We sow small vegetable and trial plots under contract, and the push seeders are wearing my crews out. I want a solar field robot on rubber tracks that lays fertilizer and sows two rows in one pass. We'd build two a year for our own use. Rows are 200 mm apart. It should carry 10 kg of fertilizer and 5 kg of seed, and we pour from sacks, so no filling opening higher than 900 mm. Furrow depth has to be adjustable from 25 to 50 mm, and at the headland everything must lift at least 40 mm clear of the ground.

The beds are tilled, with slopes up to 7 per cent. From our hand tools, count on 80 N per row to open the ground, 15 to place the seed and 40 to close up. It works at 1 km/h for three hours on a charge. Our kit is all 24 V; plan on an average draw of 240 W. It travels in a van, so ready for the road it must fit in 900 mm wide by 1,200 long, and weigh no more than 75 kg empty. Expect dust, showers and fertilizer salts. We change seed lots several times a day, so clearing out the old lot has to be a job for bare hands. One emergency stop must kill every drive, and nothing may start again by itself when it's released.

Keep parts and outside work under 8,000 euros a machine, with no money sunk in tooling. We have a general workshop with welding, machining, a press brake and printers, and the usual local firms for castings, mouldings, laser and waterjet work, gears, springs, heat treatment, plating and paint.

# The design

**What the bed asks of the tracks**

Two rows drag with 2 × (80 + 15 + 40) = 270 N. I size the drive at the mass limit: 75 kg plus 15 kg of load is 883 N. With a rolling resistance of 0.15, that adds 132 N, and a 7 per cent slope adds 62 N. The total is 464 N, or 232 N a track.

On the level at the budgeted 60 kg, the pull is 380 N. At 0.278 m/s that is 106 W at the ground. If a worm drive loses half, the tracks draw about 211 W, which leaves some 30 W for the rest, or 18 with ballast to 73 kg.

**Where things go**

| Choice | Taken | Alternative | Why it loses |
|---|---|---|---|
| Energy | 24 V, 30 Ah pack, topped up by two 50 W panels | Panels alone | 240 W needs five such panels in full sun |
| Panels | Two folding wings | Fixed wings | 1,596 mm wide against 900 |
| Tools | Openers in front, shoes and coverers behind | All on a bar behind the tracks | The longer seed run would lie at about 43 degrees in work, not about 54 |
| Metering | One housing per product, two wheels on one shaft | A meter for each row | Four motors and belts, not two |
| Structure | Welded chassis, bolted slotted cage | One welded frame | Every later change to a bracket means cutting and welding |

The cage is 540 wide, 740 long and 540 high. The hoppers stand over their meters, so their openings lie in the roof at 773 mm. The rows run 100 mm either side of the middle, inside the tracks' inner edges at 210.

**Undercarriage**

Three 20 × 40 × 2 aluminium tubes join 6 mm side plates. With its top plate the welded chassis weighs about 4 kg; the same sections in steel would weigh 12 and use up half of the mass in hand.

The rear sprockets drive. Each polyethylene sprocket is turned by four steel bushes, 10 mm across and 20 long, on a 24 mm radius. At 35 N m each carries 365 N, or 1.8 MPa on the plastic. Free wheels run on two sealed 6201 bearings in an aluminium carrier. The idlers slide back 34 mm, which frees 68 mm of loop for walking the lugged track on.

**Keeping soil drag off the lift actuators**

Tools hung on an actuator's rod would bend it: two openers' 160 N, 208 mm below the pin, make 33 N m. So each shank rides on a carriage with four grooved rollers on a twin-shaft guide, and the rod only lifts. A stay leads each guide's drag into the chassis.

The 100 mm stroke is the sum of depth and lift. Slots in the shanks set the depth from 20 to 60 mm.

If one point hooks a root, traction of about 0.6 × 883 = 530 N acts 243 mm below the clamp at the deepest setting. The slotted 30 × 6 shank has a section modulus of 893 mm³, so it sees 144 MPa; S355 yields at 355. The clamp's two die-cast brackets and M5 screws see about 530 × 205 / 38 = 2,860 N; their strength must be worked out before release. The rollers take this load across their grooves, a direction to confirm with their supplier.

**Fertilizer, seed and quick clean-out**

Fertilizer mostly meets 304 and 5052 sheet, acetal and PETG. Damp chlorides can pit both metals, so they must be tried with your fertilizers, and changed if they pit. Fluted 60 mm wheels meter it; pocketed wheels meter seed. A slide shuts each hopper, and a hatch with two thumb screws comes out below it to bare both wheels. At its drive's peak of 6 N m a wheel's rim pushes with about 200 N, enough to hurt a finger, so each hatch must get a sealed switch that opens the contactor's coil circuit when it comes out; that costs two more leads. The switch's seat beside the hatch has still to be worked out, and so has the leads' way in, as every hole in the cable entries is taken.

The seed hoses end in aluminium tubes that slide in printed boots standing in the shoes, so the seed's path stays closed as the tools move.

**What each axis needs and gets**

| Axis | Needs | Has |
|---|---|---|
| Track | 232 N × 0.0891 m = 20.7 N m | 21 N m rated, 35 peak, worm 75:1 |
| Tool lift | about 130 N: tools plus 10 kg of clinging soil | 750 N |
| Meter | unknown with damp fertilizer; to be measured before release | 2.9 N m after the 2:1 belt |
| Wing, level | 4.3 kg × 9.81 × 0.263 m = 11 N m | 500 N × 56 mm = 28 N m |
| Wing, folded | 3 N m | 500 N × 29 mm = 14 N m |

Turning on the spot needs about 19 N m a track, with friction of 0.6. Worms and lead screws lock themselves, so tracks, lifts and wings need no brake. The sprocket overhangs its gearbox by 65 mm; the gearmotor's maker must confirm that side load.

**Materials and processes for two machines a year**

No piece needs a mould or die.

| Pieces | Material | Process, and what it asks |
|---|---|---|
| Cage bars | 6063-T6 slotted profile | Sawn, most tapped at the ends |
| Cross tubes, side beams | 6061-T6 box tube | Sawn, drilled, TIG welded |
| Side plates | 6061-T6, 6 mm | Laser-cut, welded |
| Decks, shelf, skid and chassis plates | 5052-H32 | Laser-cut, some folded; bends at one thickness inside |
| Carriages | 6061-T6 | Milled from flat bar |
| Axles, meter shafts | C45 | Turned or ground |
| Sprocket hubs | 7075-T6 | Turned, broached |
| Track wheels | HDPE | Turned, milled |
| Meter wheels, covers | Acetal | Turned, milled |
| Fertilizer hopper | 304, 1 mm | Laser-cut, folded, TIG welded |
| Shanks, blades, shoes | S355 | Cut, welded, zinc plated |
| Shares | 450 HB wear steel | Laser-cut, edge ground |
| Seed hopper, housings, mounts, cases | PETG | Printed, each on a flat face |
| Cage sheets | Acrylic, 3 mm | Laser-cut |

Bought: tracks, gearmotors, actuators, guides and rollers, bearings, belts, pulleys, panels, battery packs, chargers and switchgear.

**Power, cables and the stop**

The main pack hangs under the chassis in a gasketed box, with a 2.5 mm skid plate 102 mm above the ground. A 40 A fuse and a 60 A contactor feed all eight drives. The latching stop button breaks the contactor's coil circuit, and only the start button closes it again.

Small cables enter the control case through membrane entries. The stop cable is clipped to the chassis plate, well inside the track. Fertilizer hoses pass through slots in that plate.

**Assembly and service**

1. Weld and coat the chassis; fit its plate, gearmotors, wheels and tracks.
2. Bolt on the lower cage, then shelf, motors and control case while the bay is open.
3. Close the deck frame; add lifts and tools.
4. Lower each meter in on its deck; fit belts and hoses.
5. Close the roof frame; add wings, hoppers and sheets.
6. Wire up, fit the hatches, then the main pack and skid plate.

The pack comes out forward along the ground once the skid plate is off. The case lid and power hood come off with everything else in place.

**Check against the brief**

| Target | Verdict |
|---|---|
| Two rows, 200 mm apart | Met |
| 10 kg fertilizer, 5 kg seed | About 9 litres in front: met from about 1.11 kg/l, missed with lighter granules. The hopper must grow to suit the lightest in use, at the cost of room in the cage: urea, at about 0.75 kg/l, takes 13.3 litres. Seed: about 7 litres with the filling neck, met from about 0.71 kg/l; lighter seed needs a larger hopper too |
| Filling below 900 mm | Met, 773 |
| Depth 25 to 50 mm | Met, 20 to 60 |
| 40 mm lift | Met: 50 with the depth set to 50 |
| 7 per cent slope | Missed once about 3 kg has been sown: empty, at 60 kg, it needs 270 + 0.22 × 589 = 400 N, but grip of 0.6 gives 353. Ballast to about 73 kg only balances that, so better cleats or less drag must be worked out. Full, to be tested: 20.7 of 21 N m by calculation leaves no margin for softer soil but the motors' 35 N m peak, which may call for stronger gearmotors |
| 1 km/h | Met; 40 rpm gives 1.3 |
| 3 h at 240 W, 24 V | 25.2 V × 30 Ah = 756 Wh, or 3.1 h at 240 W; to be tested. Ageing will eat that margin, so the pack must grow unless the panels make it up. The controls run on a 12 V pack, charged from the main one; please say if that suits you |
| 900 × 1,200 mm | Met, 813 × 1,010 folded |
| 75 kg empty | Budget 60 kg, or about 73 with ballast; to be weighed |
| Dust, showers, salts | To be tested; the meter motors sit under the roof, but the cage's sides are open. They also leave the meter belts within reach, so both belts must get screwed-on guards. How these close the runs below the decks too, clear of the cables and bearings there, has still to be worked out |
| Clean-out by hand | Missed for want of the hatch switches: the meters empty by hand, but a wheel could turn on a finger. Changing a meter wheel means stripping the shaft's belt end |
| Emergency stop | Met only while the contactor opens: welded contacts would leave every drive live, so a second, monitored one must go in series. To be tested on each machine |
| 8,000 euros, no tooling | Not costed: quotes must come first. Stock profile, laser-cut sheet, prints and bought drives need no tooling |

Trade-offs I accept: the shanks have no trip and the carriages are short, so this is a machine for tilled beds only. The road wheels are unsprung. Not accepted, but open: seed can land on fertilizer unless the openers are set deeper than the shoes, and with seed at 50 mm that leaves only 10. Tell me the gap your fertilizer needs; the slots and the lifts' stroke may have to be longer. With the power off, the worms keep the tracks from rolling.

The model that follows doesn't yet show the hatch switches, the belt guards, the second contactor, the ballast or the larger hoppers. No machine should go to your crews without the switches, guards and second contactor. The hoppers hold it up too, unless all your granules weigh at least 1.11 kg/l and all your seed 0.71.

design.py (build123d, millimetres) builds the pieces and their assembly, and ends with product, the parts list, where each made piece names the folder of its shop programs. Part 1 of 5:

FILE: design.py
"""Solar two-row sower on rubber tracks. It travels toward -y; +x is its left side."""
import math
from collections import defaultdict

from build123d import *


X, Y, Z = Vector(1, 0, 0), Vector(0, 1, 0), Vector(0, 0, 1)
BOTH = (1, -1)
CLEAR = {3: 3.4, 4: 4.5, 5: 5.5, 6: 6.6, 12: 12.5}  # clearance holes by thread
PITCH = {3: 0.5, 4: 0.7, 5: 0.8, 6: 1, 8: 1.25, 12: 1.75}
PILOT, SMALL_PILOT = 3.3, 2.3  # for tapping screws 4.2 and 2.9

# Slotted profile, series 20, slot 6
BAR, HALF, SLOT, LIP, SLOT_FLOOR, CORE = 20, 10, 6.2, 1.6, 3.9, 4.2
CLOSED_SIDES, SQUARE_NUT = (0, 90, 270), (8, 2.7)  # one-slot profile, whose three closed cells resist twist, and its DIN 562 nuts
TAP_DEPTH, SINK_D, SMALL_SINK_D, SINK = 15, 9, 7.5, 6
SHEET = 3  # decks, shelves and acrylic

# Cage: centre lines of its bars
CROSS_L, SIDE_L = 500, 700
FX, FY = CROSS_L / 2 + HALF, SIDE_L / 2 + HALF
BASE_Z = 240
ROOF_Z = BASE_Z + CROSS_L + BAR
DECK_POST_L, DECK_RAIL_L, DECK_FRONT = 110, 450, -212
DECK_Z, DECK_REAR = BASE_Z + DECK_POST_L + BAR, DECK_FRONT + DECK_RAIL_L + BAR
DECK_MID = (DECK_FRONT + DECK_REAR) / 2
BAY_TOP, DECK_TOP, ROOF_TOP = (z + HALF + SHEET for z in (BASE_Z, DECK_Z, ROOF_Z))
TRAY_RAILS, SHELF_RAILS = (-320, -190), (-60, 80)
BRACE_LEG, BRACE_GRIP = 100, 5
ANGLE_LEG, ANGLE_WALL, ANGLE_HOLE = 28, 5, 15
FACE_SCREW_EDGE, WASHER_T = 25, 1

# Tracks and wheels
TRACK_X, TRACK_W, LUG_PITCH, LINKS, TEETH = 255, 90, 40, 42, 14
WHEEL_R, CARCASS, TREAD, LUG_H, LUG_ROW = 87, 7, 6, 20, (14, 30)
AXLE_Z = WHEEL_R + CARCASS + TREAD
WHEELBASE, IDLER_Y = (LINKS - TEETH) * LUG_PITCH / 2, -262
SPROCKET_Y = IDLER_Y + WHEELBASE
WHEEL_HALF, BAND_HALF, HUB_HALF = 24, 12, 15
END_WHEEL = dict(r=WHEEL_R, dish=40, teeth=TEETH, gap=22, gap_r=72)
ROAD_WHEEL = dict(r=51, dish=24, teeth=8, gap=24, gap_r=41)
ROAD_YS, ROAD_Z = (IDLER_Y + 5 * LUG_PITCH, SPROCKET_Y - 5 * LUG_PITCH), ROAD_WHEEL["r"] + CARCASS + TREAD
WHEEL_BEARING, WHEEL_WEB_D = (12, 32, 10), 27  # 6201, sealed
SEAT_GRIP, METAL_GRIP = 0.09, 0.025  # interference of a seat in plastic and in aluminium
CARRIER_D, CARRIER_FLANGE_D, CARRIER_FLANGE_T, CARRIER_BOLT_R, CARRIER_BOLTS = 36, 53, 3, 22.5, (22.5, 112.5, 202.5, 292.5)  # holds a free wheel's bearings
WHEEL_GROOVE = (58, 5, 2)  # ring in the outer face: radius, width, depth
WHEEL_POCKET = (56.5, 21, 40)  # likewise in the inner face
SPOKES, SPOKE_T, SPOKE_END, SPOKE_START, SPOKE_H = 8, 3, 35, {"sprocket": 17, "idler": 20.5}, 10
TOOTH_POCKET, TOOTH_POCKET_DEPTH = [(63, -2.5), (82.5, -4.5), (82.5, 4.5), (63, 2.5)], 3
HUB_BOLTS, BUSH_EDGE, DRIVE_BUSH = (45, 135, 225, 315), 0.3, (6.4, 10, 2 * HUB_HALF - SPOKE_H)  # bore, diameter, length
HUB_D, HUB_FLANGE_D, HUB_FLANGE_T, HUB_BOLT_R, HUB_TAIL = 28, 62, 10, 24, 8
DRIVE_D, KEY, KEY_L = 15, 5, 25  # DIN 6885 A

# Welded chassis
CHASSIS_X, SIDE_T, CHASSIS_TOP, COVER_T = 190, 6, 165, 2
BOX_W, BOX_H, BOX_WALL, BOX_R = 20, 40, 2, 3
BOX_ACCESS = 11  # lets a screw's head through to the upper wall
BEAM_Y, BEAM_L, BEAM_Z, BEAM_BOLTS = 23, 454, 125, (-170, -78)
BEAM_SLEEVE = (5.3, 10, BOX_W - BOX_WALL)  # keeps a bolt from crushing the beam: bore, diameter, length
SLEEVE_HOLE = BEAM_SLEEVE[1] + 0.5
TUBE_YS = (TRAY_RAILS[1], SHELF_RAILS[0], FY)
PILLAR_X, PILLAR_D, PILLAR_YS = 172, 20, (*TUBE_YS, SHELF_RAILS[1])
PILLAR_L = BASE_Z - HALF - CHASSIS_TOP - COVER_T
STUB_D, STUB_THREAD, STUB_SHOULDER_D, STUB_FLATS, STUB_FLAT_Z = 20, 35, 16, 17, (8, 24)
AXLE_WASHER = (13, 35, 5)  # DIN 6340, on both faces of the side plate
STUB_BODY = TRACK_X - HUB_HALF - CHASSIS_X - SIDE_T - AXLE_WASHER[2]
STUB_END = STUB_BODY + 2 * HUB_HALF - 0.5
TIE_D, TIE_TAP, TIE_HALF = 20, 23, CHASSIS_X - AXLE_WASHER[2]
TENSION, SLACK = 8, 34  # the idler's travel forward and back; 68 of loop let a row of lugs over it
JACK_X, JACK_Y, JACK_T, JACK_L = 168, -209, 12, 80
GEARBOX_HALF, GEARBOX_BOLT, GEARBOX_PILOT, WORM_OFFSET, MOTOR_END = 33, 27, 40, 30, 185
MOTOR_PORT = (165, 10)

# Meters: x, y of each housing on its shaft
METERS = {"front": (79, -120), "rear": (-146, 200)}
SHAFT_D, SHAFT_FLAT, SHAFT_H = 10, 0.5, 52
SHAFT_Z = DECK_TOP + SHAFT_H
SHAFT_BEARING = (10, 26, 8)  # 6000, sealed
JOURNAL_D = SHAFT_D + 0.01  # k6, under the right-hand bearing; the others slide on
LOCK_D, LOCK_L, LOCK_EDGE = 20, 10, 2.5  # the chamfer leaves a face that meets the inner ring only
BLOCK_T, BLOCK_W, BLOCK_H, BLOCK_FOOT, BLOCK_BOLT = 18, 62, 92, 10, 38
BLOCK_SCREW, BLOCK_SINK, BLOCK_SEAM = (-22, 29), 4, (17, 31)
BLOCK_XS = {"front": (-232, 184, 240), "rear": (-FX, 199, FX)}
ROLLER_D, ROLLER_W, CHAMBER_HALF = 60, 30.5, 31
ROLLER_KEY, ROLLER_KEY_L, ROLLER_KEY_SEAT, ROLLER_KEYWAY = 3, 36, 1.8, SHAFT_D / 2 + 1.4  # DIN 6885 A
FLUTES, FLUTE_D, FLUTE_R, FLUTE_L = 10, 12, 29, 20
CELLS, CELL_D, CELL_DEPTH, CELL_Z = 8, 10, 6, 17
HOUSING_X, HOUSING_Y, HOUSING_TOP, FLANGE_Y, FLANGE_T = 37, 62, 48, 93, 10
INLET_Y, DROP_Y, SPIGOT_X, SPIGOT_D = (-7, 56), (-46, 0), 17, 21
BRUSH_Y, BRUSH_W, BRUSH_Z, BRISTLE_T, BRUSH_RELIEF = -13, 8, (38, 44), 1.5, 12.5  # nothing rigid comes within 9 of the wheel there
RAMP, RAMP_FOOT = 55, 2  # slope of the hoppers' floor before the inlet, and its start above the housing
DROP_MID = sum(DROP_Y) / 2
OUTLET_T, OUTLET_H, FUNNEL_H, SPIGOT_L, SEED_SPIGOT_ROOT = 5, 27, 24, 20, 17
OUTLET_SCREWS = [(x, y) for x in (-22, 22) for y in (-54.5, 12)]
THROAT_SCREWS = [(x, y) for x in (-20, 20) for y in (-85, 85)]
CHEEK_T, CHEEK_SCREWS = 4, [(-54, -33), (54, -43), (-54, 29), (56, 20)]
HATCH_Z, HATCH_NOSE, HATCH_T, HATCH_PLAY, HATCH_SCREWS = (-24, 14), 21, 3, 0.3, [(s * 15, HOUSING_Y, -34) for s in BOTH]
LID_D, LID_T, LID_HUB_D, LID_HUB_L, LID_BOLT_R, LID_BOLTS, LID_SINK = 86, 15, 34, 32, 35, (45, 135, 270), 4
FELT_D, FELT_T, FELT_SEAT, COLLAR_D, COLLAR_L = 20, 4, 2.8, 34, 16
COLLAR_X = CHAMBER_HALF + CHEEK_T + LID_HUB_L + 0.5
THROAT_H, SOCKET_H, NECK_X, HOPPER_Y = 25, 13, 31, 87
GATE_T, GATE_Y, GATE_TRAVEL, GATE_SCREW = 1.5, (-13, 76), 62, (-46, 66)
NECK_Z = SHAFT_Z + HOUSING_TOP + THROAT_H - SOCKET_H
HOPPER_T, HOPPER_TOP, HOPPER_SCREW_XS = 1, ROOF_Z + HALF, (-150, 40)
HOPPER_WALL_SCREW = (52, 701)  # y, z
HOPPER_LONG = [(-NECK_X, NECK_Z + 1), (-NECK_X, 512), (-184, 604), (-184, HOPPER_TOP)]
HOPPER_SHORT = [(NECK_X, NECK_Z + 1), (NECK_X, 512), (64, 553), (64, HOPPER_TOP)]
SEED_HOPPER = [(-98, 712), (-98, 572), (-NECK_X, 512), (-NECK_X, NECK_Z), (NECK_X, NECK_Z), (NECK_X, 512), (126, 585), (136, 712)]
FILL_W, FILL_L, FILL_R, FILL_XS = 140, 150, 12, {"front": 20, "rear": -165}
SEED_RIM, TAB_W, TAB_REACH, TAB_CLEAR = 3, 40, 20, 15
FILL_RISE, MAGNET_D, MAGNET_T, MAGNET_Y = 4, 10, 3, FILL_L / 2 + 13
HOSE_D, HOSE_BEND, HOSE_KNEE_Z, HOSE_END_Z = 25, 60, 118, 76
BOOT_Z, BOOT_W, BOOT_T, BOOT_BOLTS = (80, 96), 32, 10, (34, 47)
SEED_TUBE_D, SEED_TUBE_WALL, SEED_TUBE_L, SEED_TUBE_GRIP = 22, 1, 180, 18  # hangs on a short hose, and slides in the boot that stands in its shoe
SEED_BOOT_BORE, SEED_BOOT_D, SEED_BOOT_FOOT, SEED_BOOT_L = 23.5, 27.5, 33.2, {1: 195, -1: 95}
ELBOW_R, ELBOW_Z = 35, {1: 155, -1: 273}  # the left run turns plumb in its boot, the right one in its hose
HOSE_FLEX, PLUMB_TUBE_TOP, SEED_SLOT, SEED_SLOT_W = 40, 261, (-16, 122), 38
HOSE_TOP = DECK_TOP - SHEET - OUTLET_H

# Belt drives, HTD 5M
BELT_PITCH, BELT_W, SMALL_TEETH, LARGE_TEETH, PITCH_LINE = 5, 15, 16, 32, 0.57
PULLEY_L, PULLEY_HUB_L, PULLEY_MID = 28, 8, 18
BELT_SPAN, BELT_TEETH = {"front": 189.57, "rear": 239.66}, {"front": 100, "rear": 120}
PULLEY_X = {"front": 194, "rear": 215}
DRIVE_H, PILLOW_BOLT, PILLOW_SCREW_Z = 15, 21, 8.5  # KP08
DRIVE_Z = BAY_TOP + DRIVE_H
MOTOR_Y = {end: METERS[end][1] + way * math.sqrt(BELT_SPAN[end] ** 2 - (SHAFT_Z - DRIVE_Z) ** 2) for end, way in (("front", 1), ("rear", -1))}
MOTOR_X, MOTOR_L, MOTOR_BOLT_R, MOTOR_WALL = {"front": 143, "rear": 188}, 110.5, 14, 5
MOTOR_SCREW_HOLE = 3.6  # M3, ISO 273 coarse: the pilot alone centres the gearbox
MOUNT_FEET = {end: [(MOTOR_X[end] - x, y) for x in (28, 42)] for end, y in zip(METERS, SHELF_RAILS)}
PULLEY_STAND_X, PULLEY_STAND_T, PULLEY_BEARING = 189, 11, (8, 22, 7)  # 608, sealed, takes the front belt's pull
PULLEY_STAND_FEET = [(PULLEY_STAND_X - x, SHELF_RAILS[0]) for x in (7, 27)]
DRIVE_WALL_H, MOUNT_FOOT_T, BELT_TAKE_UP = 66, 9, 4  # each motor slides so far either way
JACKSHAFT_D, JACKSHAFT_L, SOCKET_D, SOCKET_L = 8, 81, 18, 20
ARCH_X, ARCH_SCREWS, SENSOR_SCREW = -38, [(24, -30), (24, 30)], (52, -30)
ARCH_BASE_T, SENSOR_X, SENSOR_D, SENSOR_L, SENSOR_GAP = 7, 40, 6.5, 25, 1
INDEX_HUB_X, INDEX_HUB_D, INDEX_HUB_L = ARCH_X + 8, 29, 40
INDEX_SCREW_Z = ARCH_X + SENSOR_X - INDEX_HUB_X  # the steel set screw is the sensor's mark

# Tool lifts, as the front one stands; the rear one is turned round and stands higher
ROW_X, STROKE, REAR_RISE = 100, 100, 14
LIFT_RAIL_Z, GUIDE_Y, GUIDE_L, GUIDE_TOP = 533, -FY - BAR, 165, 310
GUIDE_RAIL_L, STUB_POST_L, STUB_POST_X = 240, 30, 55
GUIDE_RAIL_Z = BASE_Z + STUB_POST_L + BAR
GUIDE_T, GUIDE_GROOVE, GUIDE_TAP, GUIDE_SHAFT_D, GUIDE_SHAFT_X = 16, (8, 2), 12.5, 6, 9.5
GUIDE_TAPS = [(0, HALF, z - GUIDE_TOP - rise) for z in (BASE_Z, GUIDE_RAIL_Z) for rise in (0, REAR_RISE)]  # for its place in front or behind
CARRIAGE_H, CARRIAGE_W, CARRIAGE_T, CARRIAGE_BOLT_Z = 65, 62, 20, 283
CARRIAGE_GROOVE, CARRIAGE_GROOVES = (2, 0.8), [6 * k for k in range(-4, 5) if k]
VEE_WHEEL_D, VEE_WHEEL_W, VEE_HUB_D, VEE_HUB_W, VEE_REACH, VEE_WHEEL_SPAN = 24, 11, 11, 12, 13, 50
VEE_WHEEL_X = GUIDE_SHAFT_X + VEE_REACH
VEE_WHEELS = [(s * VEE_WHEEL_X, (t * VEE_WHEEL_SPAN - CARRIAGE_H) / 2) for s in BOTH for t in BOTH]
BUSH_FLATS, BUSH_SEAT_D, BUSH_SEAT, ECCENTRIC, WHEEL_HOLE, WHEEL_SINK_D = 12, 9, 3.5, 0.5, 7.2, 11.5
ANCHOR_BAR = (70, 8.4, 3)  # spreads an actuator bracket's pull along the profile's wall
STAY_L, STAY_Z, STAY_BOLTS = 140, CHASSIS_TOP + COVER_T + HALF, (-290, -245)  # leads the soil's drag into the chassis
SHANK_Y, SHANK_W, SHANK_T, SHANK_TOP, SHANK_SLOT = -427, 30, 6, 327, (182, 318)
CROSSBAR_Z = 231
COVERER_SLOT = (CROSSBAR_Z - 10, SHANK_SLOT[1])  # its ends stop the sowing depth at 20 and 60, with the arm clear of the chassis
POINT, POINT_RAKE, SHARE_SPREAD, SHARE_T = (-431, 72), 9, 38, 2
SHARE, SHARE_BEVEL, SHARE_LAND = [(0, 0), (30, 19), (41, 50), (35, 57), (0, 55)], 20, 0.5
BLADE_AT, BLADE_SWEEP, BLADE_T, BLADE_ROOT = (-518, 70), 28, 3, (10, 95)
BLADE_BOLT_Y, BLADE_BOLT_ZS, BLADE_EDGE, BLADE_SLOT = -537, (122, 147), 9, (87, 158)  # the blade is set back to its own depth at every sowing depth
SHOE_D, SHOE_WALL, SHOE_L, SHOE_HEEL, SHOE_PIN = 38, 2, 66, 20, 7  # a tube whose sole rises to the rear and whose rim stays above the soil
SHOE_AT, SHOE_ARM_Z = (-METERS["rear"][1] - DROP_MID, POINT[1] + 7 - REAR_RISE), (73, 98)  # its toe runs as deep as the opener's point
SHOE_PIN_Z = SHOE_AT[1] + REAR_RISE + SHOE_L - SHOE_PIN
CLEVIS_H, CLEVIS_GAP, CLEVIS_T, CLEVIS_BOLT_X = 39, 21, 2.5, 5.5
LIFT_RAIL_L, LIFT_RAIL_HOLES = CROSS_L + 2 * BAR, [(s * CLEVIS_BOLT_X, -Y) for s in BOTH] + [(s * FX, Y * t) for s in BOTH for t in BOTH]  # through one wall only
TOP_PIN = Vector(0, SHANK_Y, LIFT_RAIL_Z - HALF - CLEVIS_H)
LIFT_CLOSED = 205
ROD_PIN_Z = CROSSBAR_Z + HALF + CLEVIS_H
ROD_PIN = Vector(0, TOP_PIN.Y - math.sqrt(LIFT_CLOSED ** 2 - (TOP_PIN.Z - ROD_PIN_Z) ** 2), ROD_PIN_Z)
LIFT_MOTOR_X, LIFT_GEARS, LIFT_NUT_Z, LIFT_NUT_L = -38, (14, 40), 66, 12
PIN_D, PIN_L, PIN_HEAD, PIN_GROOVE = 5.95, 30, (10, 2), (26.6, 0.75, 5)

# Wings: x runs outward from the hinge, z through the panel
WING_HINGE, WING_FOLDED = Vector(FX + 20, 0, ROOF_Z + 22), 80
WING_DROOP = {"left": 16, "right": 18.5}
HINGE_Y, HINGE_L, HINGE_REACH, HINGE_RISE, HINGE_T, HINGE_BOLT = 130, 84, 20, 12, 5, 28
PANEL_L, PANEL_W, PANEL_H, PANEL_START = 700, 510, 25, 8
PANEL_MID = PANEL_START + PANEL_W / 2
RIB_SCREWS, RIB_T = (HINGE_REACH, 2 * PANEL_MID - HINGE_REACH), 2.5
STRUT_Y, STRUT_FOOT, STRUT_EYE = 50, (128.5, 534), (58, -20)
STRUT_CLOSED, STRUT_STROKE = 235, 75  # its limit switches stop the wing folded and level
STAND_BOLT_X, PIVOT_D, SLEEVE_D, SLEEVE_L, CAP_D, CAP_L = 35, 7.95, 24, 29, 28, 10
PIVOT_L, PIVOT_HOLE, PIVOT_TAP = 2 * (HALF + SHEET + SLEEVE_L), 8.2, 10
PANEL_NUTS = [(x, s * STRUT_Y) for x in RIB_SCREWS for s in BOTH] + [(HINGE_REACH, s * HINGE_Y + t * HINGE_BOLT) for s in BOTH for t in BOTH]
EARTH_SCREW_XS, EARTH_SCREW_Y = (72, 98), PANEL_L / 2 - 12
PANEL_NUTS += [(x, s * EARTH_SCREW_Y) for x in EARTH_SCREW_XS for s in BOTH]
PANEL_GROOVES, PANEL_SLOT_Y, SEAM = (6, 12, 18), 250, 0.4
JUNCTION_X, JUNCTION_HALF = 455, 35

# Electrics
GASKET_T, FOAM_FITTED, GASKET_BAND, GROOVE_BAND, RIM_W, RIM_T, MOUTH_R = 3, 2 / 3, (1.5, 4.5), (1.2, 4.8), 6, 8, 4
CASE_L, CASE_W, CASE_H, CASE_R, CASE_LID_H, WALL = 210, 87, 80, 8, 20, 2
CASE_PLACE = Location(Plane((31, -172, BAY_TOP + CASE_W / 2), x_dir=X, z_dir=-Y))  # it lies on its side, with its lid toward the open front bay
CASE_MOUTH = (CASE_L - 28, CASE_W - 2 * RIM_W)
CASE_FEET = [(CASE_PLACE.position.X + s * (CASE_L / 2 + 8), TRAY_RAILS[1]) for s in BOTH]
CASE_SCREWS = [(s * (CASE_L / 2 - 5.5), t * 25) for s in BOTH for t in BOTH]
PORT_H, PORT_D = 34, 25
# Membrane cable entries: the wall's hole, the circle of the cables, and each cable's diameter in their order round it
ENTRIES = {"right": (40, 13, {"supply": 6, "driver": 4, "station": 5, "index": 4, "right track": 4, "coil": 5, "right wing": 5, "receiver": 4}),
           "left": (40, 13, {"front meter": 5, "front lift": 5, "rear meter": 5, "rear lift": 5, "front encoder": 4, "rear encoder": 4, "left wing": 5, "left track": 4, "pack": 5}),
           "power": (50, 16, {"coil": 5, "battery plus": 6, "battery minus": 6, "plug": 5.5, "left charger": 5.5, "pack": 6, "driver minus": 6, "driver plus": 6, "supply": 6, "right charger": 5.5})}
BOARD_L, BOARD_W, BOARD_T, BOARD_H = 176, 70, 1.6, 12
BOARD_HOLES = [(x, t * (BOARD_W / 2 - 5)) for x in (-83, 0, 83) for t in BOTH]
SOCKETS = {name: (x, -28) for name, x in {"supply": -62, "right wing": -38, "left wing": -18, "front meter": 14, "rear lift": 31, "front lift": 48, "rear meter": 65}.items()}
SOCKETS |= {name: (x, 30) for name, x in {"station": -69, "coil": -53, "driver": -40, "receiver": -28, "index": -16, "right track": 12, "front encoder": 24, "rear encoder": 36, "left track": 48, "pack": 66}.items()}
PACK, PACK_AT, PACK_TILT, BED_T = (117, 68, 38), Vector(143, -313, 320), 31, 4
CRADLE_FEET, CRADLE_FOOT_T = (75, 210), 8
TRAY_SCREWS = [(-55, TRAY_RAILS[0]), (200, TRAY_RAILS[1])]
SHELF_WING = (-168, 245)  # reaches back under the power panel
SHELF_SCREWS = [(-235, SHELF_RAILS[0]), (-FX, SHELF_WING[1] - 15), *((x, SHELF_RAILS[1]) for x in (-160, 40)), (40, SHELF_RAILS[0])]
BATTERY, PAD_T = (218, 154, 50), 6  # two layers of 7 x 3 cells 21700 under their protection board
WELL_AT, WELL_L, WELL_W, WELL_H = Vector(0, 39, CHASSIS_TOP), BATTERY[0] + 24, BATTERY[1] + 1, BATTERY[2] + PAD_T * FOAM_FITTED  # room in the battery box
WELL_WALL, WELL_RIM, WELL_RIM_T, WELL_EAR, WELL_BOLT, CLINCH_HOLE = 2.4, 9.5, 8, (18, 138), 12.5, 6.4
WELL_BOLTS = [(s * (WELL_L / 2 + WELL_BOLT), y) for s in BOTH for y in (-60, 0, 60)]
BATTERY_X = (WELL_L - BATTERY[0] - 1) / 2
GLANDS, GLAND_D = [(11 - WELL_L / 2, y) for y in (20, 48)], 12
SKID_T, SKID_W, SKID_Z, SKID_RAMP, SKID_REAR = 2.5, 248, 102, (28, 22), 130  # 4 of air under the battery box
SKID_BOLT_X, RIVET_NUT_D, RIVET_NUT_HEAD = 45, 7, 1
SKID_NUTS = [Vector(s * SKID_BOLT_X, TUBE_YS[1] - BOX_W / 2, CHASSIS_TOP - BOX_H / 2) for s in BOTH]
SKID_BOLTS = [(x, SKID_REAR + 11) for x in (-75, 0, 75)]
ISOLATOR_AT, ISOLATOR_W, ISOLATOR_H, ISOLATOR_FOOT, ISOLATOR_BOLT = Vector(-FX, (DECK_REAR + FY) / 2, BASE_Z + HALF), 48, 34, 5, 31
POWER_L, POWER_W, POWER_FOOT, POWER_LIP = 276, 104, 30, 17
POWER_PLACE = Location(Plane((-200, 108, BAY_TOP + POWER_W / 2), x_dir=-Y, z_dir=-X))  # upright; its hood comes off through the cage's open right side
POWER_FEET = [(POWER_PLACE.position.X + 20, POWER_PLACE.position.Y + y) for y in (-125, -5, 125)]
HOOD_MOUTH, HOOD_H = (236, 80), 68
HOOD_SCREWS = [(s * (POWER_L / 2 - 9), t * 28) for s in BOTH for t in BOTH]
POWER_ENTRY_X = -21
# Modules: x, y and sizes; potted ones on the shelf, open ones on the power panel
SHELF_MODULES = {"right charger": (-132, 10, 60, 84, 24), "left charger": (-68, 10, 60, 84, 24), "driver": (-4, 35, 60, 80, 28)}
PANEL_MODULES = {"Charge diode": (107, 0, 16, 24, 12), "Fuse block": (53, 0, 86, 56, 24), "Contactor": (-70, 0, 36, 44, 36), "Pack charger": (-103, 0, 24, 44, 14)}
FUSE_WAYS, FUSE_PITCH, STUD_ROW, STUD_H = 6, 12, 20, 4
STOP_L, STOP_W, STOP_FLOOR, STOP_SPLIT, STOP_H, STOP_PITCH, STOP_GLAND = 160, 68, 4, 27, 53, 46, (-55, 14, 14)  # gland: x, z, length
PLUG_LEAD_D, PLUG_GRIP, CLIP_X, CLIP_REACH, CLIP_T = 5.5, 12, 229, 10, 1
PLUG_AT, PLUG_WAY = Vector(198, -FY - HALF - CLIP_T - PLUG_LEAD_D / 2, 223), Vector(-1, 0, -1.7).normalized()
PLUG_LEAD_END = Vector(CLIP_X + 6, PLUG_AT.Y, BASE_Z + CLIP_REACH)
STOP_RUN_X = -141  # the stop cable lies on the chassis plate, well inside the track
STOP_STUDS = [(STOP_RUN_X - CLIP_REACH, y) for y in range(-105, 316, 84)]
MAIN_LEAD_D, LEAD_CLIP_AT = 6, (POWER_FEET[0][0], 208)
RECEIVER_AT, RECEIVER_BOLT = Vector(-90, -135, DECK_TOP), 27
DECK_SPANS = {"front": (DECK_FRONT - HALF, -20), "rear": (90, DECK_REAR + HALF)}
DECK_SCREWS = {"front": [(-150, DECK_FRONT), (150, DECK_FRONT), (-FX, -35), (FX, -35)], "rear": [(-60, DECK_REAR), (120, DECK_REAR), (-FX, 105), (FX, 105)]}
ROOF_RAILS = [METERS["front"][1] + s * (HOPPER_Y + HALF) for s in BOTH]
ROOF_SCREWS = [(-105, -FY), (200, -FY), (-200, ROOF_RAILS[0]), (200, ROOF_RAILS[0]), (-200, FY), (200, FY)]

# Bars: length, tapped ends, and cross holes as (place along the bar, side where the screw's head is sunk)
BASE_RAIL_HOLES = [(y, X) for y in TRAY_RAILS + SHELF_RAILS] + [(y, Y) for y in (DECK_FRONT, DECK_REAR)]
GUIDE_HOLES = [(s * ROW_X, X) for s in BOTH]
PILLAR_HOLES = [(s * PILLAR_X, Y) for s in BOTH]
BARS = {
    "frame_bar": (CROSS_L, True, []),
    "left_base_rail": (SIDE_L, True, BASE_RAIL_HOLES),
    "right_base_rail": (SIDE_L, True, [(-z, side) for z, side in BASE_RAIL_HOLES]),
    "end_rail": (CROSS_L, True, GUIDE_HOLES + PILLAR_HOLES + [(s * STUB_POST_X, -Y) for s in BOTH]),
    "bearer": (CROSS_L, True, PILLAR_HOLES),
    "roof_rail": (SIDE_L, True, [(y, X) for y in ROOF_RAILS]),
    "deck_rail": (DECK_RAIL_L, True, [(STRUT_Y - DECK_MID, X)]),
    "deck_post": (DECK_POST_L, True, []),
    "stub_post": (STUB_POST_L, True, []),
    "guide_rail": (GUIDE_RAIL_L, False, GUIDE_HOLES + [(s * STUB_POST_X, Y) for s in BOTH]),
    "stay": (STAY_L, True, []),
    "crossbar": (2 * ROW_X - SHANK_T, True, []),
}


# ---------------------------------------------------------------- features

def boss(start, way, d, length, mode=Mode.ADD):
    with Locations(Plane(start, z_dir=way)):
        Cylinder(d / 2, length, align=(Align.CENTER, Align.CENTER, Align.MIN), mode=mode)


def bore(start, way, d, length):
    boss(start, way, d, length, Mode.SUBTRACT)


def drilled(start, way, d, depth):
    """A blind hole that ends in the drill's point."""
    section = Plane.XZ * outline([(0, -1), (d / 2, -1), (d / 2, depth), (0, depth + 0.3 * d)])
    revolve(Plane(start, z_dir=way) * section, Axis(start, way), mode=Mode.SUBTRACT)


def block(xs, ys, zs, mode=Mode.ADD):
    with Locations((sum(xs) / 2, sum(ys) / 2, sum(zs) / 2)):
        Box(*(abs(b - a) for a, b in (xs, ys, zs)), mode=mode)


def patch(xs, ys, r, mode=Mode.ADD):
    with Locations((sum(xs) / 2, sum(ys) / 2)):
        RectangleRounded(abs(xs[1] - xs[0]), abs(ys[1] - ys[0]), r, mode=mode)


def holes(spots, d):
    with Locations(*spots):
        Circle(d / 2, mode=Mode.SUBTRACT)


def about(middle, half):
    return middle - half, middle + half


def polar(r, angles):
    return [(r * math.cos(math.radians(a)), r * math.sin(math.radians(a))) for a in angles]


def spaced(count, first=0):
    return [first + k * 360 / count for k in range(count)]


def outline(corners, r=0):
    """A face through corners (x, y) or (x, y, radius); r rounds those that give no radius."""
    points, runs, edges = [Vector(c[0], c[1]) for c in corners], [], []
    for k, p in enumerate(points):
        radius = corners[k][2] if len(corners[k]) > 2 else r
        a, b = (points[k - 1] - p).normalized(), (points[(k + 1) % len(points)] - p).normalized()
        half = math.radians(a.get_angle(b)) / 2
        runs.append((p + a * radius / math.tan(half), p + (a + b).normalized() * radius * (1 / math.sin(half) - 1), p + b * radius / math.tan(half)))
    for before, run in zip(runs[-1:] + runs, runs):
        if (run[0] - before[2]).length > 1e-6:
            edges.append(Edge.make_line(before[2], run[0]))
        if (run[2] - run[0]).length > 1e-6:
            edges.append(Edge.make_three_point_arc(*run))
    face = Face(Wire(edges))
    return face if face.normal_at().Z > 0 else -face


def beside(line, distance):
    """The polyline that runs so far to the left of line."""
    points = [Vector(p) for p in line]
    normals = [Z.cross(b - a).normalized() for a, b in zip(points, points[1:])]
    return [tuple(p + (m + n) * distance / (1 + m.dot(n)))[:2] for p, m, n in zip(points, normals[:1] + normals, normals + normals[-1:])]


def bent(line, t):
    """Section of a sheet that lies to the left of line, bent at an inside radius of one thickness."""
    points = [Vector(p) for p in line]
    lefts = [(b - a).cross(c - b).Z > 0 for a, b, c in zip(points, points[1:], points[2:])]
    near, far = [0, *(2 * t if left else t for left in lefts), 0], [0, *(t if left else 2 * t for left in lefts), 0]
    return outline([(*p, r) for p, r in zip(line, near)] + [(*p, r) for p, r in zip(beside(line, t), far)][::-1])


def turned(profile):
    """Revolves the corners (radius, z) about Z."""
    with BuildSketch(Plane.XZ, mode=Mode.PRIVATE) as section:
        add(outline(profile))
    revolve(section.sketch.faces(), Axis.Z)


def ring(bore_d, d, z0, z1, edge=0.5):
    """Corners of a chamfered ring, for turned()."""
    return [(bore_d / 2, z0), (d / 2 - edge, z0), (d / 2, z0 + edge), (d / 2, z1 - edge), (d / 2 - edge, z1), (bore_d / 2, z1)]


# ---------------------------------------------------------------- cage

def profile_corners():
    half_slot = [(HALF, SLOT / 2), (HALF - LIP, SLOT / 2), (HALF - LIP, 5.5), (6.6, 5.5), (SLOT_FLOOR, 2.8)]
    side = [(x, -y, 0) for x, y in half_slot] + [(x, y, 0) for x, y in half_slot[::-1]] + [(HALF, HALF, 1.5)]
    return [(c * x - s * y, s * x + c * y, r) for c, s in ((1, 0), (0, 1), (-1, 0), (0, -1)) for x, y, r in side]


def profile_section(closed_sides=()):
    with BuildSketch(mode=Mode.PRIVATE) as section:
        add(outline(profile_corners()))
        for angle in closed_sides:
            with PolarLocations(HALF - LIP / 2, 1, angle):
                Rectangle(LIP, SLOT)
        holes([(0, 0)], CORE)
    return section.sketch


def slotted_bar(length, tapped, cross_holes):
    with BuildPart() as bar:
        extrude(profile_section(), amount=length / 2, both=True)
        for s in BOTH if tapped else ():
            bore(Z * s * length / 2, Z * -s, 5, TAP_DEPTH)
        for z, side in cross_holes:
            bore(Z * z + side * HALF, -side, CLEAR[5], BAR)
            bore(Z * z + side * HALF, -side, SINK_D, SINK)
    return bar.part


def make_frame_bar():
    return slotted_bar(*BARS["frame_bar"])


def make_left_base_rail():
    return slotted_bar(*BARS["left_base_rail"])


def make_right_base_rail():
    return slotted_bar(*BARS["right_base_rail"])


def make_end_rail():
    return slotted_bar(*BARS["end_rail"])


def make_bearer():
    return slotted_bar(*BARS["bearer"])


def make_roof_rail():
    return slotted_bar(*BARS["roof_rail"])


def make_deck_rail():
    return slotted_bar(*BARS["deck_rail"])


def make_deck_post():
    return slotted_bar(*BARS["deck_post"])


def make_stub_post():
    return slotted_bar(*BARS["stub_post"])


def make_guide_rail():
    return slotted_bar(*BARS["guide_rail"])


def make_stay():
    return slotted_bar(*BARS["stay"])


def make_lift_rail():
    with BuildPart() as rail:
        extrude(profile_section(CLOSED_SIDES), amount=LIFT_RAIL_L / 2, both=True)
        for z, side in LIFT_RAIL_HOLES:
            bore(Z * z + side * HALF, -side, CLEAR[5], LIP)
    return rail.part


def make_crossbar():
    return slotted_bar(*BARS["crossbar"])


def brace_ends():
    """Middle of each mitred face, and the way from it into the brace."""
    return [(Z * s * BRACE_LEG / math.sqrt(2), Vector(1, 0, -s).normalized()) for s in BOTH]


def make_brace():
    with BuildPart() as brace:
        extrude(profile_section(), amount=BRACE_LEG, both=True)
        for middle, inward in brace_ends():
            split(bisect_by=Plane(middle, z_dir=inward))
            bore(middle, inward, CLEAR[5], BRACE_GRIP)
            bore(middle + inward * BRACE_GRIP, inward, SINK_D, BAR)
    return brace.part


def face_screws(rise):
    return [(s * FX, z) for s in BOTH for z in (ROOF_Z + HALF - FACE_SCREW_EDGE, LIFT_RAIL_Z + rise + HALF + ANGLE_LEG + FACE_SCREW_EDGE)]


def face_sheet(rise):
    with BuildPart() as sheet:
        with BuildSketch():
            patch(about(0, FX + HALF), (LIFT_RAIL_Z + rise + HALF + ANGLE_LEG + 1, ROOF_Z + HALF), 2)
            holes(face_screws(rise), 6.5)
        extrude(amount=SHEET)
    return sheet.part


def make_front_sheet():
    return face_sheet(0)


def make_rear_sheet():
    return face_sheet(REAR_RISE)


def make_roof_sheet():
    x, y, step = FX + HALF, FY + HALF, ROOF_RAILS[0] - HALF
    with BuildPart() as sheet:
        with BuildSketch():
            add(outline([(-120, -y), (x, -y), (x, y), (-x, y), (-x, step), (-120, step, 10)], 2))
            for s in BOTH:  # room for the hinges and the wing ribs
                patch(about(s * x, BAR + 2), about(0, HINGE_Y + HINGE_L / 2 + 4), 3, Mode.SUBTRACT)
            for end, (_, middle) in METERS.items():  # filling openings
                over = WALL + 0.2 if end == "rear" else 0
                patch(about(FILL_XS[end], FILL_W / 2 + over), about(middle, FILL_L / 2 + over), FILL_R + over, Mode.SUBTRACT)
                holes([(FILL_XS[end], y) for y in about(middle, MAGNET_Y)], MAGNET_D + 0.2)
            holes(ROOF_SCREWS, 6.5)
        extrude(amount=SHEET)
    return sheet.part


def make_hopper_lid():
    with BuildPart() as lid:
        with BuildSketch(Plane.XY.offset(FILL_RISE)):
            RectangleRounded(FILL_W + 18, 2 * MAGNET_Y + 20, 16)
        extrude(amount=WALL)
        for over, height in ((10, FILL_RISE), (-1, -7)):  # the seat, and the rim that drops into the opening
            with BuildSketch():
                RectangleRounded(FILL_W + over, FILL_L + over, FILL_R)
                RectangleRounded(FILL_W - 6, FILL_L - 6, 9.5, mode=Mode.SUBTRACT)
            extrude(amount=height)
        for s in BOTH:
            boss(Y * s * MAGNET_Y, Z, MAGNET_D + 8, FILL_RISE)
            bore(Y * s * MAGNET_Y, Z, MAGNET_D + 0.3, MAGNET_T)
        root, top = FILL_W / 2 + 8, TAB_CLEAR + 3
        with BuildSketch(Plane.XZ):  # a tab with room for a finger under it
            add(outline([(root - 14, FILL_RISE), (root, FILL_RISE), (root, TAB_CLEAR, 2), (root + TAB_REACH, TAB_CLEAR, 1), (root + TAB_REACH, top, 1), (root - 3, top, 3)]))
        extrude(amount=TAB_W / 2, both=True)
    return lid.part


def block_bolts(end):
    return [(x, METERS[end][1] + s * BLOCK_BOLT) for x in BLOCK_XS[end] for s in BOTH]


def deck_plate(end, belt_way, tapped=()):
    x, y = METERS[end]
    with BuildPart() as deck:
        with BuildSketch():
            patch(about(0, FX + HALF), DECK_SPANS[end], 2)
            patch(about(x, CHAMBER_HALF + 1), (y + DROP_Y[0], y + DROP_Y[1]), 2, Mode.SUBTRACT)
            patch(about(PULLEY_X[end] + PULLEY_MID, 11), belt_way, 4, Mode.SUBTRACT)
            holes(DECK_SCREWS[end] + block_bolts(end), CLEAR[5])
            holes([(x + u, y + v) for u, v in OUTLET_SCREWS], CLEAR[4])
            if tapped:
                holes(tapped, 3)
        extrude(amount=SHEET)
    return deck.part


def make_front_deck():
    arch = [(ARCH_X + u, METERS["front"][1] + v) for u, v in ARCH_SCREWS + [SENSOR_SCREW]]
    return deck_plate("front", (-128, -50), arch + [(RECEIVER_AT.X, RECEIVER_AT.Y + s * RECEIVER_BOLT) for s in BOTH])


def make_rear_deck():
    return deck_plate("rear", (102, 188))


def motor_screws():
    return polar(MOTOR_BOLT_R, spaced(4, 45))


def pillow_bolts():
    return [(FX, MOTOR_Y["rear"] + s * PILLOW_BOLT) for s in BOTH]


def module_screws(*modules):
    return [(x, y + s * (length / 2 + 6)) for x, y, _, length, _ in modules for s in BOTH]


def make_motor_shelf():
    front, rear, (wing_x, wing_y) = SHELF_RAILS[0] - HALF, SHELF_RAILS[1] + HALF, SHELF_WING
    with BuildPart() as shelf:
        with BuildSketch():
            add(outline([(-FX - HALF, front), (FX + HALF, front), (FX + HALF, rear), (wing_x, rear, 8), (wing_x, wing_y), (-FX - HALF, wing_y)], 2))
            for end, y in MOTOR_Y.items():  # the motors dip through
                patch((MOTOR_X[end] - MOTOR_L - 15, MOTOR_X[end] + 1), about(y, 11 + BELT_TAKE_UP), 1.5, Mode.SUBTRACT)
            for end, y in MOTOR_Y.items():  # each belt passes under its pulley's flange here, and grit falls through
                patch((PULLEY_X[end] + PULLEY_HUB_L - 1, FX - HALF), about(y, 15 + BELT_TAKE_UP), 3, Mode.SUBTRACT)
            patch((FX - BAR, FX), about(MOTOR_Y["rear"], 11), 3, Mode.SUBTRACT)
            with Locations(*pillow_bolts()):
                SlotCenterToCenter(2 * BELT_TAKE_UP, CLEAR[5], rotation=90, mode=Mode.SUBTRACT)
            holes(sum(MOUNT_FEET.values(), SHELF_SCREWS + PULLEY_STAND_FEET + POWER_FEET + [LEAD_CLIP_AT]), CLEAR[5])
            holes(module_screws(*SHELF_MODULES.values()), 3)
        extrude(amount=SHEET)
    return shelf.part


def make_front_tray():
    with BuildPart() as tray:
        with BuildSketch():
            patch((-92, 222), (TRAY_RAILS[0] - HALF, TRAY_RAILS[1] + HALF), 2)
            holes(TRAY_SCREWS + CASE_FEET + [(x, TRAY_RAILS[0]) for x in CRADLE_FEET], CLEAR[5])
            patch((-40, 195), (-295, -215), 12, Mode.SUBTRACT)
        extrude(amount=SHEET)
    return tray.part


# ---------------------------------------------------------------- undercarriage

def gearbox_bolts():
    return [(s * GEARBOX_BOLT, t * GEARBOX_BOLT) for s in BOTH for t in BOTH]


def make_side_plate():
    belly, front, rear = BEAM_Z - BOX_H / 2 - 6, IDLER_Y - 34, FY + 16
    hangers = [p for y in ROAD_YS for p in ((y - 38, belly), (y - 14, ROAD_Z - 18), (y + 14, ROAD_Z - 18), (y + 38, belly))]
    with BuildPart() as plate:
        with BuildSketch():
            add(outline([(front, CHASSIS_TOP), (front, 78), (JACK_Y + 20, 78), (JACK_Y + 40, belly), *hangers, (SPROCKET_Y - 80, belly), (SPROCKET_Y - 42, 60), (SPROCKET_Y + 42, 60), (rear, 112), (rear, CHASSIS_TOP, 3)], 8))
            with Locations((IDLER_Y + (SLACK - TENSION) / 2, AXLE_Z)):
                SlotCenterToCenter(TENSION + SLACK, CLEAR[12], mode=Mode.SUBTRACT)
            for y in (-125, 10, 110, 200):  # lightening, behind the beam
                patch(about(y, 36), about(BEAM_Z, 13), 10, Mode.SUBTRACT)
            holes([(y, ROAD_Z) for y in ROAD_YS], CLEAR[12])
            holes([(y, BEAM_Z) for y in BEAM_BOLTS], CLEAR[5])
            holes([(SPROCKET_Y, AXLE_Z)], GEARBOX_PILOT + 0.5)
            holes([(SPROCKET_Y + u, AXLE_Z + v) for u, v in gearbox_bolts()], CLEAR[6])
        extrude(amount=SIDE_T)
    return plate.part


def box_tube(length, cross_holes=(), side_holes=()):
    with BuildPart() as tube:
        with BuildSketch():
            RectangleRounded(BOX_W, BOX_H, BOX_R)
            RectangleRounded(BOX_W - 2 * BOX_WALL, BOX_H - 2 * BOX_WALL, BOX_R - BOX_WALL, mode=Mode.SUBTRACT)
        extrude(amount=length / 2, both=True)
        for z in cross_holes:
            bore((0, BOX_H / 2, z), -Y, CLEAR[6], BOX_WALL)
            bore((0, -BOX_H / 2, z), Y, BOX_ACCESS, BOX_WALL)
        for z in side_holes:
            bore((BOX_W / 2, 0, z), -X, SLEEVE_HOLE, BOX_WALL)
            bore((-BOX_W / 2, 0, z), X, CLEAR[5], BOX_WALL)
    return tube.part


def make_side_beam():
    return box_tube(BEAM_L, side_holes=[y - BEAM_Y for y in BEAM_BOLTS])


def make_cross_tube():
    return box_tube(2 * CHASSIS_X, about(0, PILLAR_X))


def make_middle_cross_tube():  # carries the skid plate's nose
    plain = make_cross_tube()
    with BuildPart() as tube:
        add(plain)
        for z in about(0, SKID_BOLT_X):
            bore((-BOX_W / 2, 0, z), X, RIVET_NUT_D, BOX_WALL)
    return tube.part


def make_jack_lug():
    with BuildPart() as lug:
        with BuildSketch():
            add(outline([(-13, -13, 6), (CHASSIS_X - JACK_X, -13), (CHASSIS_X - JACK_X, 13), (-13, 13, 6)]))
            holes([(0, 0)], 8)
        extrude(amount=JACK_T)
    return lug.part


def hose_corners(side):
    """Corners (x, z) of the fertilizer's way from its meter down into the opener's furrow."""
    x = METERS["front"][0] + side * SPIGOT_X
    return [(x, HOSE_TOP), (x, HOSE_TOP - 45), (side * ROW_X, HOSE_KNEE_Z), (side * ROW_X, HOSE_END_Z)]


def seed_elbow(side):
    return Vector(side * ROW_X, 0, ELBOW_Z[side])


def seed_spigot(side):
    """The bottom of a seed funnel, and the way down from it."""
    funnel = Vector(METERS["rear"][0] + side * SPIGOT_X, 0, DECK_TOP - SHEET - FUNNEL_H)
    return funnel, (seed_elbow(side) - funnel).normalized()


def seed_tube_line(side):
    """The top of a seed tube, and the way down it."""
    funnel, way = seed_spigot(side)
    return (funnel + way * (SEED_SPIGOT_ROOT + SPIGOT_L + HOSE_FLEX), way) if side > 0 else (Vector(-ROW_X, 0, PLUMB_TUBE_TOP), -Z)


def hose_mouth(end, side):
    return Vector(side * ROW_X, METERS[end][1] + DROP_MID)


def boot_bolts():
    return [hose_mouth("front", s) + Y * y for s in BOTH for y in BOOT_BOLTS]


def make_seed_tube():
    with BuildPart() as tube:
        with BuildSketch():
            Circle(SEED_TUBE_D / 2)
            holes([(0, 0)], SEED_TUBE_D - 2 * SEED_TUBE_WALL)
        extrude(amount=SEED_TUBE_L)
    return tube.part


SEED_LEAN = Z.get_angle(-seed_tube_line(1)[1])

def make_left_seed_boot():  # its sleeve lies along z; its ball rocks in the shoe as the slanting tube swings
    plumb, mouth = Z.rotate(Axis.Y, SEED_LEAN), math.floor(math.sqrt(SEED_BOOT_FOOT ** 2 - SEED_BOOT_D ** 2) / 2)
    spout, elbow = Plane(plumb * -mouth, x_dir=Y.cross(plumb), z_dir=plumb), plumb * (ELBOW_Z[1] - SHOE_PIN_Z)
    with BuildPart() as boot:
        with BuildLine(mode=Mode.PRIVATE) as path:
            FilletPolyline(spout.origin, elbow, elbow + Z * SEED_BOOT_L[1], radius=ELBOW_R)
        Sphere(SEED_BOOT_FOOT / 2, rotation=(0, SEED_LEAN, 0))
        split(bisect_by=spout)
        for d, mode in ((SEED_BOOT_D, Mode.ADD), (SEED_BOOT_BORE, Mode.SUBTRACT)):
            with BuildSketch(spout):
                Circle(d / 2)
            sweep(path=path.wire(), mode=mode)
        bore(Y * -SHOE_D / 2, Y, CLEAR[4], SHOE_D)
    return boot.part


def make_right_seed_boot():
    inside, outside, foot, top = SEED_BOOT_BORE / 2, SEED_BOOT_D / 2, SEED_BOOT_FOOT / 2, SEED_BOOT_L[-1]
    with BuildPart() as boot:
        turned([(inside, -SHOE_PIN), (foot - 1, -SHOE_PIN), (foot, 1 - SHOE_PIN), (foot, SHOE_PIN), (outside, SHOE_PIN + 4), (outside, top), (inside + 0.8, top), (inside, top - 2)])
        bore(Y * -SHOE_D / 2, Y, CLEAR[4], SHOE_D)
    return boot.part


def make_hose_boot():  # holds a fertilizer hose's mouth upright over its furrow
    (low, high), front, end, seat = BOOT_Z, HOSE_D / 2 + 1.5, BOOT_BOLTS[1] + 7, CHASSIS_TOP - BOOT_T
    with BuildPart() as boot:
        with BuildSketch(Plane.YZ):
            add(outline([(-BOOT_W / 2, low), (front + BOOT_T, low), (front + BOOT_T, seat, 4), (end, seat), (end, CHASSIS_TOP), (front, CHASSIS_TOP), (front, high), (-BOOT_W / 2, high)], 1))
        extrude(amount=BOOT_W / 2, both=True)
        bore(Z * low, Z, HOSE_D + 0.5, high - low)
        for y in BOOT_BOLTS:
            bore((0, y, seat), Z, CLEAR[5], BOOT_T)
    return boot.part


CHASSIS_PLATE = [(-303, CHASSIS_TOP - 26), (-303, CHASSIS_TOP), (FY + 9, CHASSIS_TOP)]  # y, z


def chassis_plate_openings():
    with BuildSketch(mode=Mode.PRIVATE) as cuts:
        with Locations(*[(s * PILLAR_X, y) for s in BOTH for y in PILLAR_YS]):
            Circle(CLEAR[6] / 2)
        with Locations(*[(s * ROW_X, t * y) for s in BOTH for t in BOTH for y in STAY_BOLTS], *boot_bolts()):
            Circle(CLEAR[5] / 2)
        for spots, d in ((WELL_BOLTS, CLINCH_HOLE), (GLANDS, GLAND_D + 0.2)):
            with Locations((WELL_AT.X, WELL_AT.Y)), Locations(*spots):
                Circle(d / 2)
        with Locations(*[(s * MOTOR_PORT[0], MOTOR_PORT[1]) for s in BOTH]):
            Circle(PORT_D / 2)
        for spots, d in ((SKID_BOLTS, CLINCH_HOLE), (STOP_STUDS, 5), ([hose_mouth("rear", -1)], SEED_SLOT_W)):
            with Locations(*spots):
                Circle(d / 2)
        with Locations((sum(SEED_SLOT) / 2, hose_mouth("rear", 1).Y)):  # the left seed boot swings in it
            SlotOverall(SEED_SLOT[1] - SEED_SLOT[0], SEED_SLOT_W)
        for side in BOTH:  # slots that guide the fertilizer hoses
            (x0, z0), (x1, z1) = hose_corners(side)[1:3]
            lean = (x1 - x0) / (z1 - z0)
            with Locations((x0 + lean * (CHASSIS_TOP + COVER_T / 2 - z0), hose_mouth("front", side).Y)):
                SlotOverall(round(HOSE_D * math.hypot(1, lean) + 5), HOSE_D + 2)
    return cuts.sketch


def make_chassis_plate():
    with BuildPart() as plate:
        extrude(Plane.YZ * bent(CHASSIS_PLATE, COVER_T), amount=CHASSIS_X + SIDE_T, both=True)
        extrude(Plane.XY.offset(CHASSIS_TOP) * chassis_plate_openings(), amount=COVER_T, mode=Mode.SUBTRACT)
    return plate.part


def make_pillar():
    with BuildPart() as pillar:
        turned(ring(0, PILLAR_D, 0, PILLAR_L))
        bore((0, 0, 0), Z, 6, TAP_DEPTH + 1)
        bore(Z * PILLAR_L, -Z, 5, TAP_DEPTH)
    return pillar.part


STUB_STUD = [(5, -STUB_THREAD), (6, 1 - STUB_THREAD), (6, -3), (4.7, -3), (4.7, 0)]
STUB_JOURNAL = [(STUB_D / 2, STUB_BODY - 4), (STUB_SHOULDER_D / 2, STUB_BODY - 2), (STUB_SHOULDER_D / 2, STUB_BODY), (6, STUB_BODY), (6, STUB_END - 0.6), (5.4, STUB_END)]


def make_stub_axle():
    with BuildPart() as axle:
        turned([(0, -STUB_THREAD), *STUB_STUD, (STUB_D / 2, 0), *STUB_JOURNAL, (0, STUB_END)])
        bore(Z * STUB_END, -Z, 6, TAP_DEPTH + 1)
        for s in BOTH:  # spanner flats
            block(about(0, STUB_D), (s * STUB_FLATS / 2, s * STUB_D), STUB_FLAT_Z, Mode.SUBTRACT)
    return axle.part


def make_tie_bar():
    with BuildPart() as bar:
        turned(ring(0, TIE_D, -TIE_HALF, TIE_HALF))
        for s in BOTH:
            bore(Z * s * TIE_HALF, Z * -s, 12, TIE_TAP)
    return bar.part


SPACER = (12.2, STUB_SHOULDER_D, 2 * (HUB_HALF - WHEEL_BEARING[2]))  # bore, diameter, length


def make_bearing_spacer():
    with BuildPart() as spacer:
        turned(ring(SPACER[0], SPACER[1], 0, SPACER[2]))
    return spacer.part


def toothed_wheel(r, dish, teeth, gap, gap_r):
    """A running band between two crowns of side teeth, which take the track's lugs."""
    with BuildPart(mode=Mode.PRIVATE) as wheel:
        turned(ring(0, 2 * r, -WHEEL_HALF, WHEEL_HALF, 2))
        for s in BOTH:
            with Locations(Plane(Z * s * HUB_HALF, z_dir=Z * s)):
                Cone(dish - 2, dish + 2, WHEEL_HALF - HUB_HALF, align=(Align.CENTER, Align.CENTER, Align.MIN), mode=Mode.SUBTRACT)
            with BuildSketch(Plane.XY.offset(s * BAND_HALF)):
                with PolarLocations(gap_r + gap / 2, teeth):
                    SlotCenterToCenter(gap, gap)
            extrude(amount=s * WHEEL_HALF, mode=Mode.SUBTRACT)
    return wheel.part


CARRIER_BACK, CARRIER_SEAT_R, CARRIER_RECESS = -HUB_HALF - CARRIER_FLANGE_T, (WHEEL_BEARING[1] - METAL_GRIP) / 2, CARRIER_FLANGE_D + 1
CARRIER_OUTSIDE = [(CARRIER_D / 2 - 0.5, HUB_HALF), (CARRIER_D / 2, HUB_HALF - 1), (CARRIER_D / 2, -HUB_HALF), (CARRIER_FLANGE_D / 2, -HUB_HALF), (CARRIER_FLANGE_D / 2, CARRIER_BACK)]


def carrier_seat(mouth):
    s = math.copysign(1, mouth)
    return [(CARRIER_SEAT_R + 0.5, mouth), (CARRIER_SEAT_R, mouth - s * 0.5), (CARRIER_SEAT_R, s * SPACER[2] / 2), (WHEEL_WEB_D / 2, s * SPACER[2] / 2)]


def make_bearing_carrier():
    with BuildPart() as carrier:
        turned([*CARRIER_OUTSIDE, *carrier_seat(CARRIER_BACK), *carrier_seat(HUB_HALF)[::-1]])
        for x, y in polar(CARRIER_BOLT_R, CARRIER_BOLTS):
            bore((x, y, CARRIER_BACK), Z, CLEAR[4], CARRIER_FLANGE_T)
    return carrier.part


def carrier_bed():
    bore(Z * -HUB_HALF, Z, CARRIER_D - SEAT_GRIP, 2 * HUB_HALF)
    bore(Z * -HUB_HALF, -Z, CARRIER_RECESS, WHEEL_HALF - HUB_HALF)
    for x, y in polar(CARRIER_BOLT_R, CARRIER_BOLTS):
        drilled((x, y, -HUB_HALF), Z, PILOT, TAP_DEPTH)


def make_drive_bush():  # takes a sprocket screw's preload, and drives the plastic as a pin
    with BuildPart() as bush:
        turned(ring(*DRIVE_BUSH[:2], 0, DRIVE_BUSH[2], BUSH_EDGE))
    return bush.part


def spoke_window(wheel):
    half = math.pi / SPOKES
    (x0, y0), (x1, y1) = ((x, x * math.tan(half) - SPOKE_T / 2 / math.cos(half)) for x in (SPOKE_START[wheel], SPOKE_END))
    return [(x0, -y0), (x1, -y1), (x1, y1), (x0, y0)]


def face_pockets(wheel):
    """The pockets between the spokes and between the ribs of the rim: corners, their radius, angles, top and depth."""
    return [(spoke_window(wheel), 3, spaced(SPOKES), HUB_HALF, SPOKE_H), (TOOTH_POCKET, 2, spaced(TEETH, 180 / TEETH), WHEEL_HALF, TOOTH_POCKET_DEPTH)]


def wheel_pockets(wheel):
    for s, (r, width, depth) in zip(BOTH, (WHEEL_GROOVE, WHEEL_POCKET)):
        with BuildSketch(Plane.XY.offset(s * WHEEL_HALF), mode=Mode.PRIVATE) as pocket:
            Circle(r + width / 2)
            Circle(r - width / 2, mode=Mode.SUBTRACT)
        extrude(pocket.sketch, amount=-s * depth, mode=Mode.SUBTRACT)
    for corners, r, angles, top, depth in face_pockets(wheel):
        extrude([Pos(0, 0, top) * Rot(0, 0, angle) * outline(corners, r) for angle in angles], amount=-depth, mode=Mode.SUBTRACT)


def make_sprocket():
    with BuildPart() as wheel:
        add(toothed_wheel(**END_WHEEL))
        wheel_pockets("sprocket")
        bore(Z * -HUB_HALF, Z, HUB_D, 2 * HUB_HALF)
        for x, y in polar(HUB_BOLT_R, HUB_BOLTS):
            bore((x, y, -HUB_HALF), Z, *DRIVE_BUSH[1:])
    return wheel.part


def make_idler():
    with BuildPart() as wheel:
        add(toothed_wheel(**END_WHEEL))
        wheel_pockets("idler")
        carrier_bed()
    return wheel.part


def make_road_wheel():
    with BuildPart() as wheel:
        add(toothed_wheel(**ROAD_WHEEL))
        carrier_bed()
    return wheel.part


HUB_BACK = -HUB_HALF - HUB_FLANGE_T - HUB_TAIL
HUB_OUTSIDE = [(HUB_D / 2 - 0.5, HUB_BACK), (HUB_D / 2, HUB_BACK + 0.5), (HUB_D / 2, HUB_BACK + HUB_TAIL), (HUB_FLANGE_D / 2, HUB_BACK + HUB_TAIL),
               (HUB_FLANGE_D / 2, -HUB_HALF), (HUB_D / 2 - 0.05, -HUB_HALF), (HUB_D / 2 - 0.05, HUB_HALF - 1), (HUB_D / 2 - 1, HUB_HALF)]
KEYWAY_TOP = DRIVE_D / 2 + 2.3


def make_sprocket_hub():
    with BuildPart() as hub:
        turned([(DRIVE_D / 2, HUB_BACK + 0.5), (DRIVE_D / 2 + 0.5, HUB_BACK), *HUB_OUTSIDE, (DRIVE_D / 2, HUB_HALF)])
        block((0, KEYWAY_TOP), about(0, KEY / 2), (HUB_BACK, HUB_HALF), Mode.SUBTRACT)
        for x, y in polar(HUB_BOLT_R, HUB_BOLTS):
            bore((x, y, -HUB_HALF), -Z, 6, HUB_FLANGE_T)
    return hub.part


def round_well(offset, mode=Mode.ADD):
    RectangleRounded(WELL_L + 2 * offset, WELL_W + 2 * offset, 5 + offset, mode=mode)


def make_battery_box():  # hangs under the chassis plate; let down on the ground, it slides out forward under boots, tie bar and openers
    with BuildPart() as box:
        with BuildSketch():
            RectangleRounded(WELL_L + 2 * WELL_EAR[0], WELL_EAR[1], 5)
        extrude(amount=-WELL_RIM_T)
        for offset, depth, mode in ((WELL_RIM, WELL_RIM_T, Mode.ADD), (WELL_WALL, WELL_H + WELL_WALL, Mode.ADD), (0, WELL_H, Mode.SUBTRACT)):
            with BuildSketch():
                round_well(offset)
            extrude(amount=-depth, mode=mode)
        with BuildSketch():  # the gasket's groove
            round_well(7.5)
            round_well(1.5, Mode.SUBTRACT)
        extrude(amount=-GASKET_T * FOAM_FITTED, mode=Mode.SUBTRACT)
        for s in BOTH:  # ribs that keep the pack off its plug
            block((-WELL_L / 2, WELL_L / 2 - BATTERY[0] - 1), about(s * 60, 1.5), (-WELL_H, -15))
        for x, y in WELL_BOLTS:
            bore((x, y, 0), -Z, CLEAR[5], WELL_RIM_T)
    return box.part


SKID_NOSE = SKID_NUTS[0].Y - RIVET_NUT_HEAD - SKID_T
SKID = [(SKID_NOSE, CHASSIS_TOP - 8), (SKID_NOSE, SKID_Z + SKID_RAMP[1]), (SKID_NOSE + SKID_RAMP[0], SKID_Z), (SKID_REAR, SKID_Z), (SKID_REAR, CHASSIS_TOP - SKID_T), (SKID_REAR + 20, CHASSIS_TOP - SKID_T)]  # y, z


def make_skid_plate():  # takes stones and grounding into the chassis, clear of the battery box
    with BuildPart() as skid:
        extrude(Plane.YZ * bent(SKID, SKID_T), amount=SKID_W / 2, both=True)
        for spot in SKID_NUTS:
            bore(spot, -Y, CLEAR[5], RIVET_NUT_HEAD + SKID_T)
        for x, y in SKID_BOLTS:
            bore((x, y, CHASSIS_TOP), -Z, CLEAR[6], SKID_T)
    return skid.part
